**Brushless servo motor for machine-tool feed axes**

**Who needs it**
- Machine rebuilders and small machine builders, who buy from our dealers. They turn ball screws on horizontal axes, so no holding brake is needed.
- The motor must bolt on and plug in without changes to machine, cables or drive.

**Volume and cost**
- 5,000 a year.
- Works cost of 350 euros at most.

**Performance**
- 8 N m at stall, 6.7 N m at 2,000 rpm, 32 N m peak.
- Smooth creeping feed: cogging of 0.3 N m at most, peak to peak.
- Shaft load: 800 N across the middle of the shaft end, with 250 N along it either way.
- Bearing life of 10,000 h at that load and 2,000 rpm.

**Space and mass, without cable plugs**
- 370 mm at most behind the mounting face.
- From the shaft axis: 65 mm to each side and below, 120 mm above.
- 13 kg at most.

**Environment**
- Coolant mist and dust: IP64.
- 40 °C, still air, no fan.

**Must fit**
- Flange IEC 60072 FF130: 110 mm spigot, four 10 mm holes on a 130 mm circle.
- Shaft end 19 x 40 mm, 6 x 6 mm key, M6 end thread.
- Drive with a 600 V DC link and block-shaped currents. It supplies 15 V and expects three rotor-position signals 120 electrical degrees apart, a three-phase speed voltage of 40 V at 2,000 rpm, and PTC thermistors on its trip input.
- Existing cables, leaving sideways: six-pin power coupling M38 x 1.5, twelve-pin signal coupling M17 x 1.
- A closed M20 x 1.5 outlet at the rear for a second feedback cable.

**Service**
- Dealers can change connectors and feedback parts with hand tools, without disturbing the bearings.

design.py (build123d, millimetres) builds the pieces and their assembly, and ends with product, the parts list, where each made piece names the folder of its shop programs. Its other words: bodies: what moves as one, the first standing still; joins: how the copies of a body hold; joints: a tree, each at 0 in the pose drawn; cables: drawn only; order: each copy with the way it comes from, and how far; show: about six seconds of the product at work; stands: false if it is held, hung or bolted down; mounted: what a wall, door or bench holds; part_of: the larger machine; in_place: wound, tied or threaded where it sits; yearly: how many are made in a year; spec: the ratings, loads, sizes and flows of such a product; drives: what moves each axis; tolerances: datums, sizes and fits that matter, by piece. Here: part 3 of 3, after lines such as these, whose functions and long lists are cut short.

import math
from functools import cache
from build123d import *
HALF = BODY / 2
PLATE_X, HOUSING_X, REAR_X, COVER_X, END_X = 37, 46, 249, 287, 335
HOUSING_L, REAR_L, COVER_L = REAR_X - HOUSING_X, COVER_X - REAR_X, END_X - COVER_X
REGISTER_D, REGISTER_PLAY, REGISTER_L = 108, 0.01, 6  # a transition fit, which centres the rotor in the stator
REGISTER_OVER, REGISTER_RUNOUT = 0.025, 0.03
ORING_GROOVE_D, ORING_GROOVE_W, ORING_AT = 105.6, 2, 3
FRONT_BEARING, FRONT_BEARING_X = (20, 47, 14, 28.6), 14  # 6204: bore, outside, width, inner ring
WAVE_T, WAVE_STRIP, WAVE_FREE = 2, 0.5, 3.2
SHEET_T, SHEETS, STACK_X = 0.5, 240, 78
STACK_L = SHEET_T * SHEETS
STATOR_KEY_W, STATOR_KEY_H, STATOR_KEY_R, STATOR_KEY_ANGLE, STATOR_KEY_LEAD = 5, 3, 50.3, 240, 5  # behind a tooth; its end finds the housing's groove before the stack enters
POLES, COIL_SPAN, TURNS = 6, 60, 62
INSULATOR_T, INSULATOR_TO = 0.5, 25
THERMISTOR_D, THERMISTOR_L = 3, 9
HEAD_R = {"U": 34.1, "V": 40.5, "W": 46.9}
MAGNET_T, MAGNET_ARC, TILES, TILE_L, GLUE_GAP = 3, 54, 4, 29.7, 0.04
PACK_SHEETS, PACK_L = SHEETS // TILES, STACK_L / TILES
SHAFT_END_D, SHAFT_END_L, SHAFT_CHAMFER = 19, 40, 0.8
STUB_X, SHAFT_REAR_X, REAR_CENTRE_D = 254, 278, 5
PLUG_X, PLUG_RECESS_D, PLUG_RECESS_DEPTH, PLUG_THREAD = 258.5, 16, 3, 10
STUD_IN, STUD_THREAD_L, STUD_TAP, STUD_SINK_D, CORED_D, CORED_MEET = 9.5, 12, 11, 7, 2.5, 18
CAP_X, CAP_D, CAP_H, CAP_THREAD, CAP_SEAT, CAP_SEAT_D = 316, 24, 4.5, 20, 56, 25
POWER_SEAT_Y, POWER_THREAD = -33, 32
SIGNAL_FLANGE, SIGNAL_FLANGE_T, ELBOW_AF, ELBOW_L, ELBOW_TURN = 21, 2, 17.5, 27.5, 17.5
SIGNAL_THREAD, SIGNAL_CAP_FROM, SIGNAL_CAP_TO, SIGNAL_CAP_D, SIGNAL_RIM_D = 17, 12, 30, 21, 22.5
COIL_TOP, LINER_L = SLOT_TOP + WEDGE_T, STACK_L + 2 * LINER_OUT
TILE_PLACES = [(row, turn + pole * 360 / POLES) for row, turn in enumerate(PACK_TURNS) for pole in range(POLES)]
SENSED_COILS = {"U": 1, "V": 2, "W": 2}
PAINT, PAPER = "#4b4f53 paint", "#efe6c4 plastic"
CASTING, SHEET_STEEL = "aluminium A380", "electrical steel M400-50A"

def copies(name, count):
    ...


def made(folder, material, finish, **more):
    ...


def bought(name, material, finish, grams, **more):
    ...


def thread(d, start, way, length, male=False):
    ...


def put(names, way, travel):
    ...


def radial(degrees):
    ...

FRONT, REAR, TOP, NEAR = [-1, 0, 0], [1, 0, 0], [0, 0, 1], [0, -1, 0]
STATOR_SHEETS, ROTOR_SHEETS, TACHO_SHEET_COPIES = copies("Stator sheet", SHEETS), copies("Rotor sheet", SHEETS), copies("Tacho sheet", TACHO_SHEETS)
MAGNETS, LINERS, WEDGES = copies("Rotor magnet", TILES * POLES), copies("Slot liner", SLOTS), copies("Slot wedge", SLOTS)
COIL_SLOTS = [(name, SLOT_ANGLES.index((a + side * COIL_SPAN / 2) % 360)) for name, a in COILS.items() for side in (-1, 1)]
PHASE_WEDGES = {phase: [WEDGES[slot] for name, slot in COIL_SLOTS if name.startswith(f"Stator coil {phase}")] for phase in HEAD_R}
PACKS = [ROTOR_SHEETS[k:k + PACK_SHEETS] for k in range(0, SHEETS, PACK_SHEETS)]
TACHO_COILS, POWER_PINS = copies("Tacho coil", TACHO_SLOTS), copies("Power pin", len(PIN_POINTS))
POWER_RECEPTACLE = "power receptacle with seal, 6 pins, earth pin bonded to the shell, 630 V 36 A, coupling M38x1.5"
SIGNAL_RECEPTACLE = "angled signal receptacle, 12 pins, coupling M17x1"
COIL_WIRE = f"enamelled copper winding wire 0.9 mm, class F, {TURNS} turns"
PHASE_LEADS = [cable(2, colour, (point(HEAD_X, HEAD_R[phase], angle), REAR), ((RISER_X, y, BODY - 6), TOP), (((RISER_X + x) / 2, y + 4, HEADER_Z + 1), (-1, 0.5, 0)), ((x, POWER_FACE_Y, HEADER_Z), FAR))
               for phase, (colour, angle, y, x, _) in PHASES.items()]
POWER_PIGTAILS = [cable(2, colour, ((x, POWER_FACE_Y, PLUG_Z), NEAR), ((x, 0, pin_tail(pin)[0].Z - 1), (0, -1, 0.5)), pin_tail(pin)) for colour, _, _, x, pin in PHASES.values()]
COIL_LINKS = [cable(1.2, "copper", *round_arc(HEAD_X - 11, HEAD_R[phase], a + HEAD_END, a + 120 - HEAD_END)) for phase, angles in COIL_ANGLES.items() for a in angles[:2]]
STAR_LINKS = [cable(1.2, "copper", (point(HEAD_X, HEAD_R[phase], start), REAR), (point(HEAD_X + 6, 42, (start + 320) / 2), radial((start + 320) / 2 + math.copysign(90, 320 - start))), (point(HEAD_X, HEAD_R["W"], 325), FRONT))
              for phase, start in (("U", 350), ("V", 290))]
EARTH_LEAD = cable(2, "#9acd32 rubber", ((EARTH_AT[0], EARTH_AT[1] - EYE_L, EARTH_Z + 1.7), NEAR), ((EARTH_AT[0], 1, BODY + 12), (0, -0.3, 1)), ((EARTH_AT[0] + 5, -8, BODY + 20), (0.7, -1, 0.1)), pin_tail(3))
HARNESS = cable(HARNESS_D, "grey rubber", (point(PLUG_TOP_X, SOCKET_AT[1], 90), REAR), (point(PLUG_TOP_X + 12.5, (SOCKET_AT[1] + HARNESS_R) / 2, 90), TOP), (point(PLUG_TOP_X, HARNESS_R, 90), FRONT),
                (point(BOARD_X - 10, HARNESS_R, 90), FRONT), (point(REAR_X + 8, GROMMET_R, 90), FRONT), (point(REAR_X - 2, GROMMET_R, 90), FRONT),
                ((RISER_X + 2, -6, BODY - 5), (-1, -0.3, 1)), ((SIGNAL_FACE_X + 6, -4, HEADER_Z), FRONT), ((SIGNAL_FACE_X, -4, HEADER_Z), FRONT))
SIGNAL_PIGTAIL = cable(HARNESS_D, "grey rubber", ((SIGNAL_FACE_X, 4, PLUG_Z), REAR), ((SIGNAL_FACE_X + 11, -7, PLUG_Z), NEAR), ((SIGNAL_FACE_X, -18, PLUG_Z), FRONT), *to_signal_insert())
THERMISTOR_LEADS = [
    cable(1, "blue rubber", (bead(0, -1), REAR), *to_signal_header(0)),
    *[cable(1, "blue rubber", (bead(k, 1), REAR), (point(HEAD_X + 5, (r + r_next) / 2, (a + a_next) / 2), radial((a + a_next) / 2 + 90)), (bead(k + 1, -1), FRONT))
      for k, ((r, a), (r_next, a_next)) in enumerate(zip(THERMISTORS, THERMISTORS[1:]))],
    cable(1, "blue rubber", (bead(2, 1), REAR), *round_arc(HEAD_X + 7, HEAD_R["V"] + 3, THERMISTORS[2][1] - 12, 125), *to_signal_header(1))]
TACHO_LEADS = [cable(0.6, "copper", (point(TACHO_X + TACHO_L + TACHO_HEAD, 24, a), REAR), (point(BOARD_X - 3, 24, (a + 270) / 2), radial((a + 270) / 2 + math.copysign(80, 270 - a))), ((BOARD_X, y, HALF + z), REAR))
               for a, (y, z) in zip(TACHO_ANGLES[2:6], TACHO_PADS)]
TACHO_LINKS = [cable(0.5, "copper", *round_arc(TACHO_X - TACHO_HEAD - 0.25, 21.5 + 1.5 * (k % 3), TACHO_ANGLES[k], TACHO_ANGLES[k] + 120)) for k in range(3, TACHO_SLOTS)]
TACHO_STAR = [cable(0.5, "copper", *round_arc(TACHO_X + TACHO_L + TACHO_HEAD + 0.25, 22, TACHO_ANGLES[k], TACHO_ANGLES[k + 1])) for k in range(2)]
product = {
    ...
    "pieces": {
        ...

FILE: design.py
        "Connector lid": made("connector_lid", CASTING, PAINT),
        "Base gasket": made("base_gasket", "rubber NBR", "black rubber"),
        "Rating plate": made("rating_plate", "aluminium 5052-H32", "#cfc5b2 paint"),
        "Dot": made("dot", "PET", "#f01e1e plastic"),
        "Stator sheet": made("stator_sheet", SHEET_STEEL, "steel"),
        "Slot wedge": made("slot_wedge", "PET", "#e8e2c8 plastic"),
        "Shaft": made("shaft", "steel C45", "steel"),
        "Rotor sheet": made("rotor_sheet", SHEET_STEEL, "steel"),
        "Balancing disc": made("balancing_disc", "brass C360", "brass"),
        "Sensor hub": made("sensor_hub", "free-cutting steel 11SMnPb30", "steel"),
        "Sensor carrier": made("sensor_carrier", CASTING, "aluminium"),
        "Tacho insulator": made("tacho_insulator", "PA6", "white plastic"),
        "Tacho sheet": made("tacho_sheet", SHEET_STEEL, "steel"),
        "Hall board": made("hall_board", "FR4", "green plastic"),
        "Slot liner": bought("slot liner, aramid paper 0.25 mm", "aramid paper", PAPER, 0.9),
        **{f"Head insulator {phase}": bought("phase insulation tape, aramid paper 0.5 mm", "aramid paper", PAPER, 3, flexible=True) for phase in HEAD_R},
        **{f"Stator coil {phase}": bought(COIL_WIRE, "copper", "copper", 138) for phase in HEAD_R},
        "Tacho coil": bought("enamelled copper winding wire 0.2 mm, 230 turns", "copper", "copper", 3),
        "Thermistor": bought("bead of a triple PTC thermistor 150 C, DIN 44082", "ceramic", "black plastic", 0.5),
        "Rotor magnet": bought(f"sintered SmCo magnet segment R28 x 3 x {TILE_L}", "samarium cobalt", "nickel", 18.3),
        "Bandage": bought("resin-impregnated glass banding tape 0.2 mm, two layers", "glass fibre", "#b9a15c plastic", 15),
        "Tacho magnet": bought("bonded SmCo ring magnet 34 x 28 x 10, 6 poles", "samarium cobalt", "#303030 plastic", 17),
        "Position magnet": bought("bonded ferrite ring magnet 32 x 22 x 3, 6 poles", "ferrite", "#303030 plastic", 5),
        "Front bearing inner ring": {"bought": "BEARING 6204"},
        "Front bearing outer ring": {"bought": "BEARING 6204"},
        "Rear bearing inner ring": {"bought": "BEARING 6203"},
        "Rear bearing outer ring": {"bought": "BEARING 6203"},
        "Shim": bought("shim ring DIN 988 37x47x0.2", "spring steel", "steel", 1),
        "Circlip": bought("circlip DIN 472 47x1.75", "spring steel", "blackened steel", 7, flexible=True),
        "Snap ring": bought("shaft snap ring (circlip) SW 20x1.2", "spring steel", "blackened steel", 1.2, flexible=True),
        "Wave washer": bought(f"wave spring washer 39.4 x 33 x {WAVE_STRIP}, free height {WAVE_FREE}", "spring steel", "blackened steel", 1.4, flexible=True),
        "Shaft seal": bought("radial shaft seal DIN 3760 A 20x28x6 FKM", "rubber FKM", "#7a4022 rubber", 3),
        "O-ring": {"bought": "ORING 105x1.5"},
        "Key": bought("parallel key DIN 6885 A 6x6x32", "steel C45", "steel", 8.6),
        "Core key": bought("parallel key DIN 6885 A 6x6x56", "steel C45", "steel", 15.4),
        "Stator key": bought("key steel DIN 6880 5x3, 120 long", "steel C45", "steel", 14),
        # Outside screws, caps and the signal elbow come unpainted, and take their colour when the finished motor is sprayed
        "Tie nut": {"bought": "ISO4032 M4", "finish": PAINT},
        "Tie washer": {"bought": "ISO7089 M4", "finish": PAINT},
        "Dowel": {"bought": "ISO2338 3x8"},
        "Cover screw": {"bought": "ISO4762 M5x55", "finish": PAINT},
        "Clamp screw": {"bought": "ISO4762 M4x12"},
        "Clamp washer": {"bought": "ISO7089 M4"},
        "Board screw": {"bought": "ISO7045 M3x8"},
        "Header screw": {"bought": "ISO7045 M2.5x6"},
        "Set screw": {"bought": "ISO4026 M4x6"},
        "Box screw": {"bought": "ISO7045 M3x30", "finish": PAINT},
        "Lid screw": {"bought": "ISO7045 M3x16", "finish": PAINT},
        "Signal screw": {"bought": "ISO7045 M2x5", "finish": PAINT},
        "Earth screw": {"bought": "ISO7045 M4x8"},
        "Lug washer": {"bought": "ISO7089 M4"},
        "Earth washer": {"bought": "DIN137 M4"},
        "Earth lug": bought("ring cable lug DIN 46234 4-1", "copper", "tin", 0.8),
        "Plate screw": bought("slotted pan head screw ISO 1580 M2.5x5", "stainless steel 304", "steel", 0.4, threads=[thread(2.5, (0, 0, 0), (0, 0, -1), 5, True)]),
        "Hot sign": bought("hot-surface warning sign ISO 7010 W017, side 50, self-adhesive aluminium foil for 150 C", "aluminium 5052-H32", "#f9a800 paint", 0.6),
        "Side plug": bought("slotted screw plug M10x1, self-sealing", "free-cutting steel 11SMnPb30", "blackened steel", 7, threads=[thread(PLUG_THREAD, (0, 0, 0), (0, 0, -1), 6, True)]),
        "Top cap": bought("blanking plug M20x1.5, self-sealing", "PA6-GF30", PAINT, 3.5, threads=[thread(CAP_THREAD, (0, 0, 0), (0, 0, -1), 6, True)]),
        "Grommet": bought("slit oval grommet 24 x 9 x 4, for cable 3.5", "silicone", "black rubber", 1.6),
        "Lead bush": bought("insulating collar bush 11 x 9 x 7", "PA6", "white plastic", 0.3),
        "Board socket": bought("header JST B9B-PH-K, 9 pins", "PA6", "white plastic", 0.6),
        "Harness plug": bought("plug JST PHR-9, 9 pins", "PA6", "white plastic", 0.6),
        "Power header": bought("coded header with screw ears and push-in terminals, 3 poles, 630 V 20 A", "PBT-GF30 V0", "green plastic", 5),
        "Power plug": bought("coded plug with push-in terminals, 3 poles, 630 V 20 A", "PBT-GF30 V0", "green plastic", 5),
        "Signal header": bought("coded header with screw ears and push-in terminals, 12 poles, 160 V 4 A", "PBT-GF30 V0", "black plastic", 5),
        "Signal plug": bought("coded plug with push-in terminals, 12 poles, 160 V 4 A", "PBT-GF30 V0", "black plastic", 5),
        "Power shell": bought(POWER_RECEPTACLE, "aluminium 6061-T6", "nickel", 21, threads=[thread(POWER_THREAD, (0, 0, 0), (0, 0, -1), 8, True)]),
        "Power insert": bought(POWER_RECEPTACLE, "PBT-GF30 V0", "#8fbf8a plastic", 12),
        "Power pin": bought(POWER_RECEPTACLE, "brass C360", "brass", 1.7),
        "Signal flange": bought("mounting flange 21 x 21 for a signal receptacle, with its seal", "zinc", PAINT, 7),
        "Signal elbow": bought(SIGNAL_RECEPTACLE, "zinc", PAINT, 31, threads=[thread(SIGNAL_THREAD, (SIGNAL_CAP_TO - 2.5, 0, ELBOW_TURN), (-1, 0, 0), SIGNAL_CAP_TO - 2.5 - SIGNAL_CAP_FROM, True)]),
        "Signal insert": bought(SIGNAL_RECEPTACLE, "PBT-GF30 V0", "black plastic", 3),
        "Signal cap": bought("protective cap M17x1", "PA6", PAINT, 3, threads=[thread(SIGNAL_THREAD, (0, 0, 0), (0, 0, 1), SIGNAL_CAP_TO - SIGNAL_CAP_FROM - 2)]),
    },
    "bodies": {
        "frame": ["Housing-1"],
        "rotor": ["Shaft-1", "Key-1", *copies("Core key", 2), *ROTOR_SHEETS, *copies("Balancing disc", 2), *MAGNETS, "Bandage-1", "Front bearing inner ring-1", "Rear bearing inner ring-1", "Snap ring-1",
                  "Sensor hub-1", "Set screw-1", "Tacho magnet-1", "Position magnet-1"],
    },
    "joins": [
        # Studs, nuts and metric screws have thread locker, but for the earth screw with its spring washer
        # Bonding varnish joins the sheets of stator, rotor packs and tachogenerator, and resin fixes the windings.
        *[[a, b, "glue"] for stack in (STATOR_SHEETS, *PACKS, TACHO_SHEET_COPIES) for a, b in zip(stack, stack[1:])],
        # The housing is shrunk over the stator at 180 C, with thermal epoxy in the joint and round the key
        *[[name, "Housing-1", "press"] for name in STATOR_SHEETS],
        ["Stator key-1", "Housing-1", "glue"],
        *[[liner, STATOR_SHEETS[0], "glue"] for liner in LINERS],
        *[[name, pieces[slot], "glue"] for name, slot in COIL_SLOTS for pieces in (LINERS, WEDGES)],
        *[[name, f"Stator coil {phase}-1", "glue"] for phase in HEAD_R for name in copies(f"Head insulator {phase}", 2)],
        *[[name, f"Stator coil {phase}-{k}", "glue"] for name, (phase, k) in zip(copies("Thermistor", 3), SENSED_COILS.items())],
        *[[name, "Shaft-1", "press"] for name in (*ROTOR_SHEETS, *copies("Balancing disc", 2), "Front bearing inner ring-1", "Rear bearing inner ring-1", "Key-1", *copies("Core key", 2))],
        *[[magnet, PACKS[k // POLES][PACK_SHEETS // 2], "glue"] for k, magnet in enumerate(MAGNETS)],
        *[["Bandage-1", magnet, "glue"] for magnet in MAGNETS],
        ["Circlip-1", "Front shield-1", "snap"], ["Snap ring-1", "Shaft-1", "snap"], ["Shaft seal-1", "Front shield-1", "press"],
        ["Dowel-1", "Front shield-1", "press"], ["Dowel-2", "Rear shield-1", "press"],
        ["Tacho magnet-1", "Sensor hub-1", "glue"], ["Position magnet-1", "Sensor hub-1", "glue"],
        [TACHO_SHEET_COPIES[0], "Sensor carrier-1", "glue"],
        ["Tacho insulator-1", TACHO_SHEET_COPIES[0], "glue"], ["Tacho insulator-2", TACHO_SHEET_COPIES[-1], "glue"],
        *[[coil, "Tacho insulator-1", "glue"] for coil in TACHO_COILS],
        ["Board socket-1", "Hall board-1", "solder"], ["Dot-1", "Front shield-1", "glue"], ["Hot sign-1", "Housing-1", "glue"],
        # Each plug holds by its contacts and two moulded bumps; the elbow swivels stiffly on an O-ring, behind a retaining ring
        ["Harness plug-1", "Board socket-1", "press"], ["Power plug-1", "Power header-1", "press"], ["Signal plug-1", "Signal header-1", "press"],
        ["Signal elbow-1", "Signal flange-1", "press"],
    ],
    "joints": [{"name": "shaft", "type": "hinge", "on": "frame", "moves": "rotor", "at": [FRONT_BEARING_X + FRONT_BEARING[2] / 2, 0, HALF], "axis": REAR}],
    # The 8 N m are the stall torque; 6.7 N m remain at the rated 2000 rpm, and 182 V per 1000 rpm allow 3200 rpm without load
    "drives": [{"joint": "shaft", "by": ["Stator coil U-1", "Rotor magnet-1"], "rated": 8, "peak": 32, "speed": 12000, "brake": False}],
    # Power: the cabinet's drive feeds U, V, W from its 600 V DC link, 4.8 A at stall and 19 A peak, through three power pins, 1 mm2 leads and the power plug; earth has the
    # fourth pin and a screw of its own on bare metal; two pins stay free. The drive has the fuses and the current limit; its emergency stop brakes the motor and blocks its pulses.
    # Signals: the drive gives 15 V, 50 mA to the Hall board through the signal receptacle, the signal plug and the nine-core harness, which returns three Hall signals, the three
    # tachogenerator phases (40 V at 2000 rpm) and their star point. Three thermistors in series, one in each phase, take two more poles of that plug to the drive's trip input.
    "cables": [*PHASE_LEADS, *POWER_PIGTAILS, *COIL_LINKS, *STAR_LINKS, EARTH_LEAD, HARNESS, SIGNAL_PIGTAIL, *THERMISTOR_LEADS, *TACHO_LEADS, *TACHO_LINKS, *TACHO_STAR],
    "order": [
        {"group": "stator", "steps": [
            {"put": STATOR_SHEETS[:1]},
            *[put(sheet, REAR, 2) for sheet in STATOR_SHEETS[1:]],
            put(LINERS, REAR, STACK_L + 5),
            # The inserter pushes each wedge in behind its wires, in the same stroke, before the heads are formed
            put(PHASE_WEDGES["W"], REAR, LINER_L + 2),
            {"put": copies("Stator coil W", 3), "in_place": "wound"},
            *[step for phase in "VU" for step in (
                {"put": copies(f"Head insulator {phase}", 2), "in_place": "wound"},
                put(PHASE_WEDGES[phase], REAR, LINER_L + INSULATOR_TO),
                {"put": copies(f"Stator coil {phase}", 3), "in_place": "wound"})],
            put("Head insulator W-1", FRONT, INSULATOR_TO),
            put("Head insulator W-2", REAR, INSULATOR_TO),
            put(copies("Thermistor", 3), REAR, THERMISTOR_L + 3),
            put("Stator key-1", radial(STATOR_KEY_ANGLE), 5)]},
        *[{"group": f"rotor pack {k + 1}", "steps": [{"put": pack[:1]}, *[put(sheet, REAR, 2) for sheet in pack[1:]]]} for k, pack in enumerate(PACKS)],

        {"group": "rotor", "steps": [
            {"put": ["Shaft-1"]},
            put("Balancing disc-1", REAR, 210),
            put(copies("Core key", 2), TOP, 10),
            # The keys lie in line with the drive key and square to the sensor's flat; the press holds each pack by its six holes.
            *[put(f"@rotor pack {k + 1}", REAR, SHAFT_REAR_X - STACK_X + 2 - k * PACK_L) for k in range(TILES)],
            put("Balancing disc-2", REAR, 85),
            *[put(magnet, radial(a), 10) for magnet, (_, a) in zip(MAGNETS, TILE_PLACES)],
            {"put": ["Bandage-1"], "in_place": "wound"},
            put(["Rear bearing inner ring-1", "Rear bearing outer ring-1"], REAR, 45)]},
        {"group": "drive end", "steps": [
            {"put": ["Front shield-1"]},
            put(["Front bearing inner ring-1", "Front bearing outer ring-1"], REAR, 45),
            put("Shim-1", REAR, 30),
            put("Circlip-1", REAR, 30),
            put(["O-ring-1", "Dowel-1"], REAR, 15),
            put("@rotor", REAR, 100),
            put("Snap ring-1", FRONT, 60),
            put("Shaft seal-1", FRONT, 55)]},
        {"group": "rear end", "steps": [
            {"put": ["Rear shield-1"]},
            put(["O-ring-2", "Dowel-2", "Wave washer-1"], FRONT, 25)]},
        {"group": "sensor rotor", "steps": [
            # Both rings are magnetised on the hub, in a fixture that finds the set screw's hole.
            {"put": ["Sensor hub-1"]},
            put("Tacho magnet-1", REAR, 20),
            put("Position magnet-1", REAR, 5)]},
        {"group": "tacho stator", "steps": [
            {"put": TACHO_SHEET_COPIES[:1]},
            *[put(sheet, REAR, 2) for sheet in TACHO_SHEET_COPIES[1:]],
            put("Tacho insulator-1", FRONT, 8),
            put("Tacho insulator-2", REAR, 8),
            {"put": TACHO_COILS, "in_place": "wound"}]},
        {"group": "board", "steps": [{"put": ["Hall board-1"]}, put("Board socket-1", REAR, 5)]},
        {"group": "sensor", "steps": [
            # The board is turned until its latches agree with one master, and its screws are then tightened.
            {"put": ["Sensor carrier-1"]},
            put("@tacho stator", REAR, 30),
            put("@board", REAR, 5),
            put(copies("Board screw", 3), REAR, 12)]},
        {"group": "connector box", "steps": [
            # Both receptacles come with their leads crimped on. The loose ends pass the elbow and the bush, and are clamped in the two plugs at the bench.
            {"put": ["Connector base-1"]},
            put(["Power shell-1", "Power insert-1", *POWER_PINS], NEAR, 45),
            put("Lead bush-1", FRONT, 8),
            put("Signal flange-1", FRONT, 5),
            put(copies("Signal screw", 4), FRONT, 15),
            put(["Signal elbow-1", "Signal insert-1"], FRONT, 12),
            put("Signal cap-1", NEAR, 20)]},
        {"put": ["Housing-1"]},
        put("@stator", FRONT, 180),
        put("@drive end", FRONT, 240),
        put("@rear end", REAR, 50),
        # Each stud goes in through a flange hole, once both shields are seated.
        put(copies("Tie stud", 4), FRONT, REAR_X + STUD_IN + 5),
        *[{"put": copies(name, 4)[k:k + 2], "path": [[-8, 0, 0], [0, 0, out]]} for name in ("Tie washer", "Tie nut") for k, out in ((0, 20), (2, -20))],
        # The finished harness goes plug first through the window and the rear shield's slot.
        put("Grommet-1", REAR, 50),
        put("@sensor rotor", REAR, 45),
        put("Set screw-1", NEAR, 60),
        put("@sensor", REAR, 35),
        put(copies("Clamp washer", 3), REAR, 30),
        put(copies("Clamp screw", 3), REAR, 40),
        put("Harness plug-1", REAR, 10),
        put("Side plug-1", NEAR, 12),
        put("Cover gasket-1", REAR, 20),
        put("Cover-1", REAR, 25),
        put(copies("Cover screw", 4), REAR, 60),
        put("Top cap-1", TOP, 10),
        put(["Power header-1", "Signal header-1"], TOP, 5),
        put(copies("Header screw", 4), TOP, 15),
        put("Base gasket-1", TOP, 12),
        put("@connector box", TOP, 12),
        put(copies("Box screw", 4)[2:], TOP, 35),
        *[put(name, TOP, 25) for name in ("Earth lug-1", "Lug washer-1", "Earth washer-1", "Earth screw-1")],
        put(["Signal plug-1", "Power plug-1"], TOP, 40),
        put("Connector lid-1", TOP, 35),
        put([*copies("Box screw", 4)[:2], *copies("Lid screw", 2)], TOP, 35),
        put("Rating plate-1", NEAR, 5),
        put(copies("Plate screw", 2), NEAR, 8),
        put(["Key-1", "Dot-1", "Hot sign-1"], TOP, 10),
    ],
    "show": [{"move": {"shaft": 360}, "seconds": 1.5}, {"move": {"shaft": 720}, "seconds": 1.5}, {"move": {"shaft": 900}, "seconds": 1}, {"move": {"shaft": 0}, "seconds": 2}],
    "tolerances": {
        "Housing": {"features": [{"at": [REGISTER_D / 2, 0, z], "size": "JS6", "position": REGISTER_RUNOUT} for z in (ORING_AT, HOUSING_L - ORING_AT)]},
        **{name: {"features": [{"at": [(REGISTER_D - REGISTER_PLAY) / 2, 0, face + way * z], "size": [0, REGISTER_OVER]} for z in (REGISTER_L / 4, 3 * REGISTER_L / 4)]}
           for name, face, way in (("Front shield", HOUSING_X, 1), ("Rear shield", 0, -1))},
    },
    "stands": False,
    "mounted": ["Front shield-1"],
    "part_of": "machine tool feed axis",
    "spec": {
        "grams": 10500, "volts": 600, "watts": 1400, "ip": 64,
        "mates": [["Front shield-1", "PCD 130"], ["Shaft-1", "M6"]],
        "loads": [{"on": "Shaft-1", "newtons": 800, "way": [0, 0, -1], "at": [-SHAFT_END_L / 2, 0, HALF]}, {"on": "Shaft-1", "newtons": 250, "way": REAR, "at": [-SHAFT_END_L, 0, HALF]},
                  {"joint": "shaft", "newton_metres": 32}],
    },
}
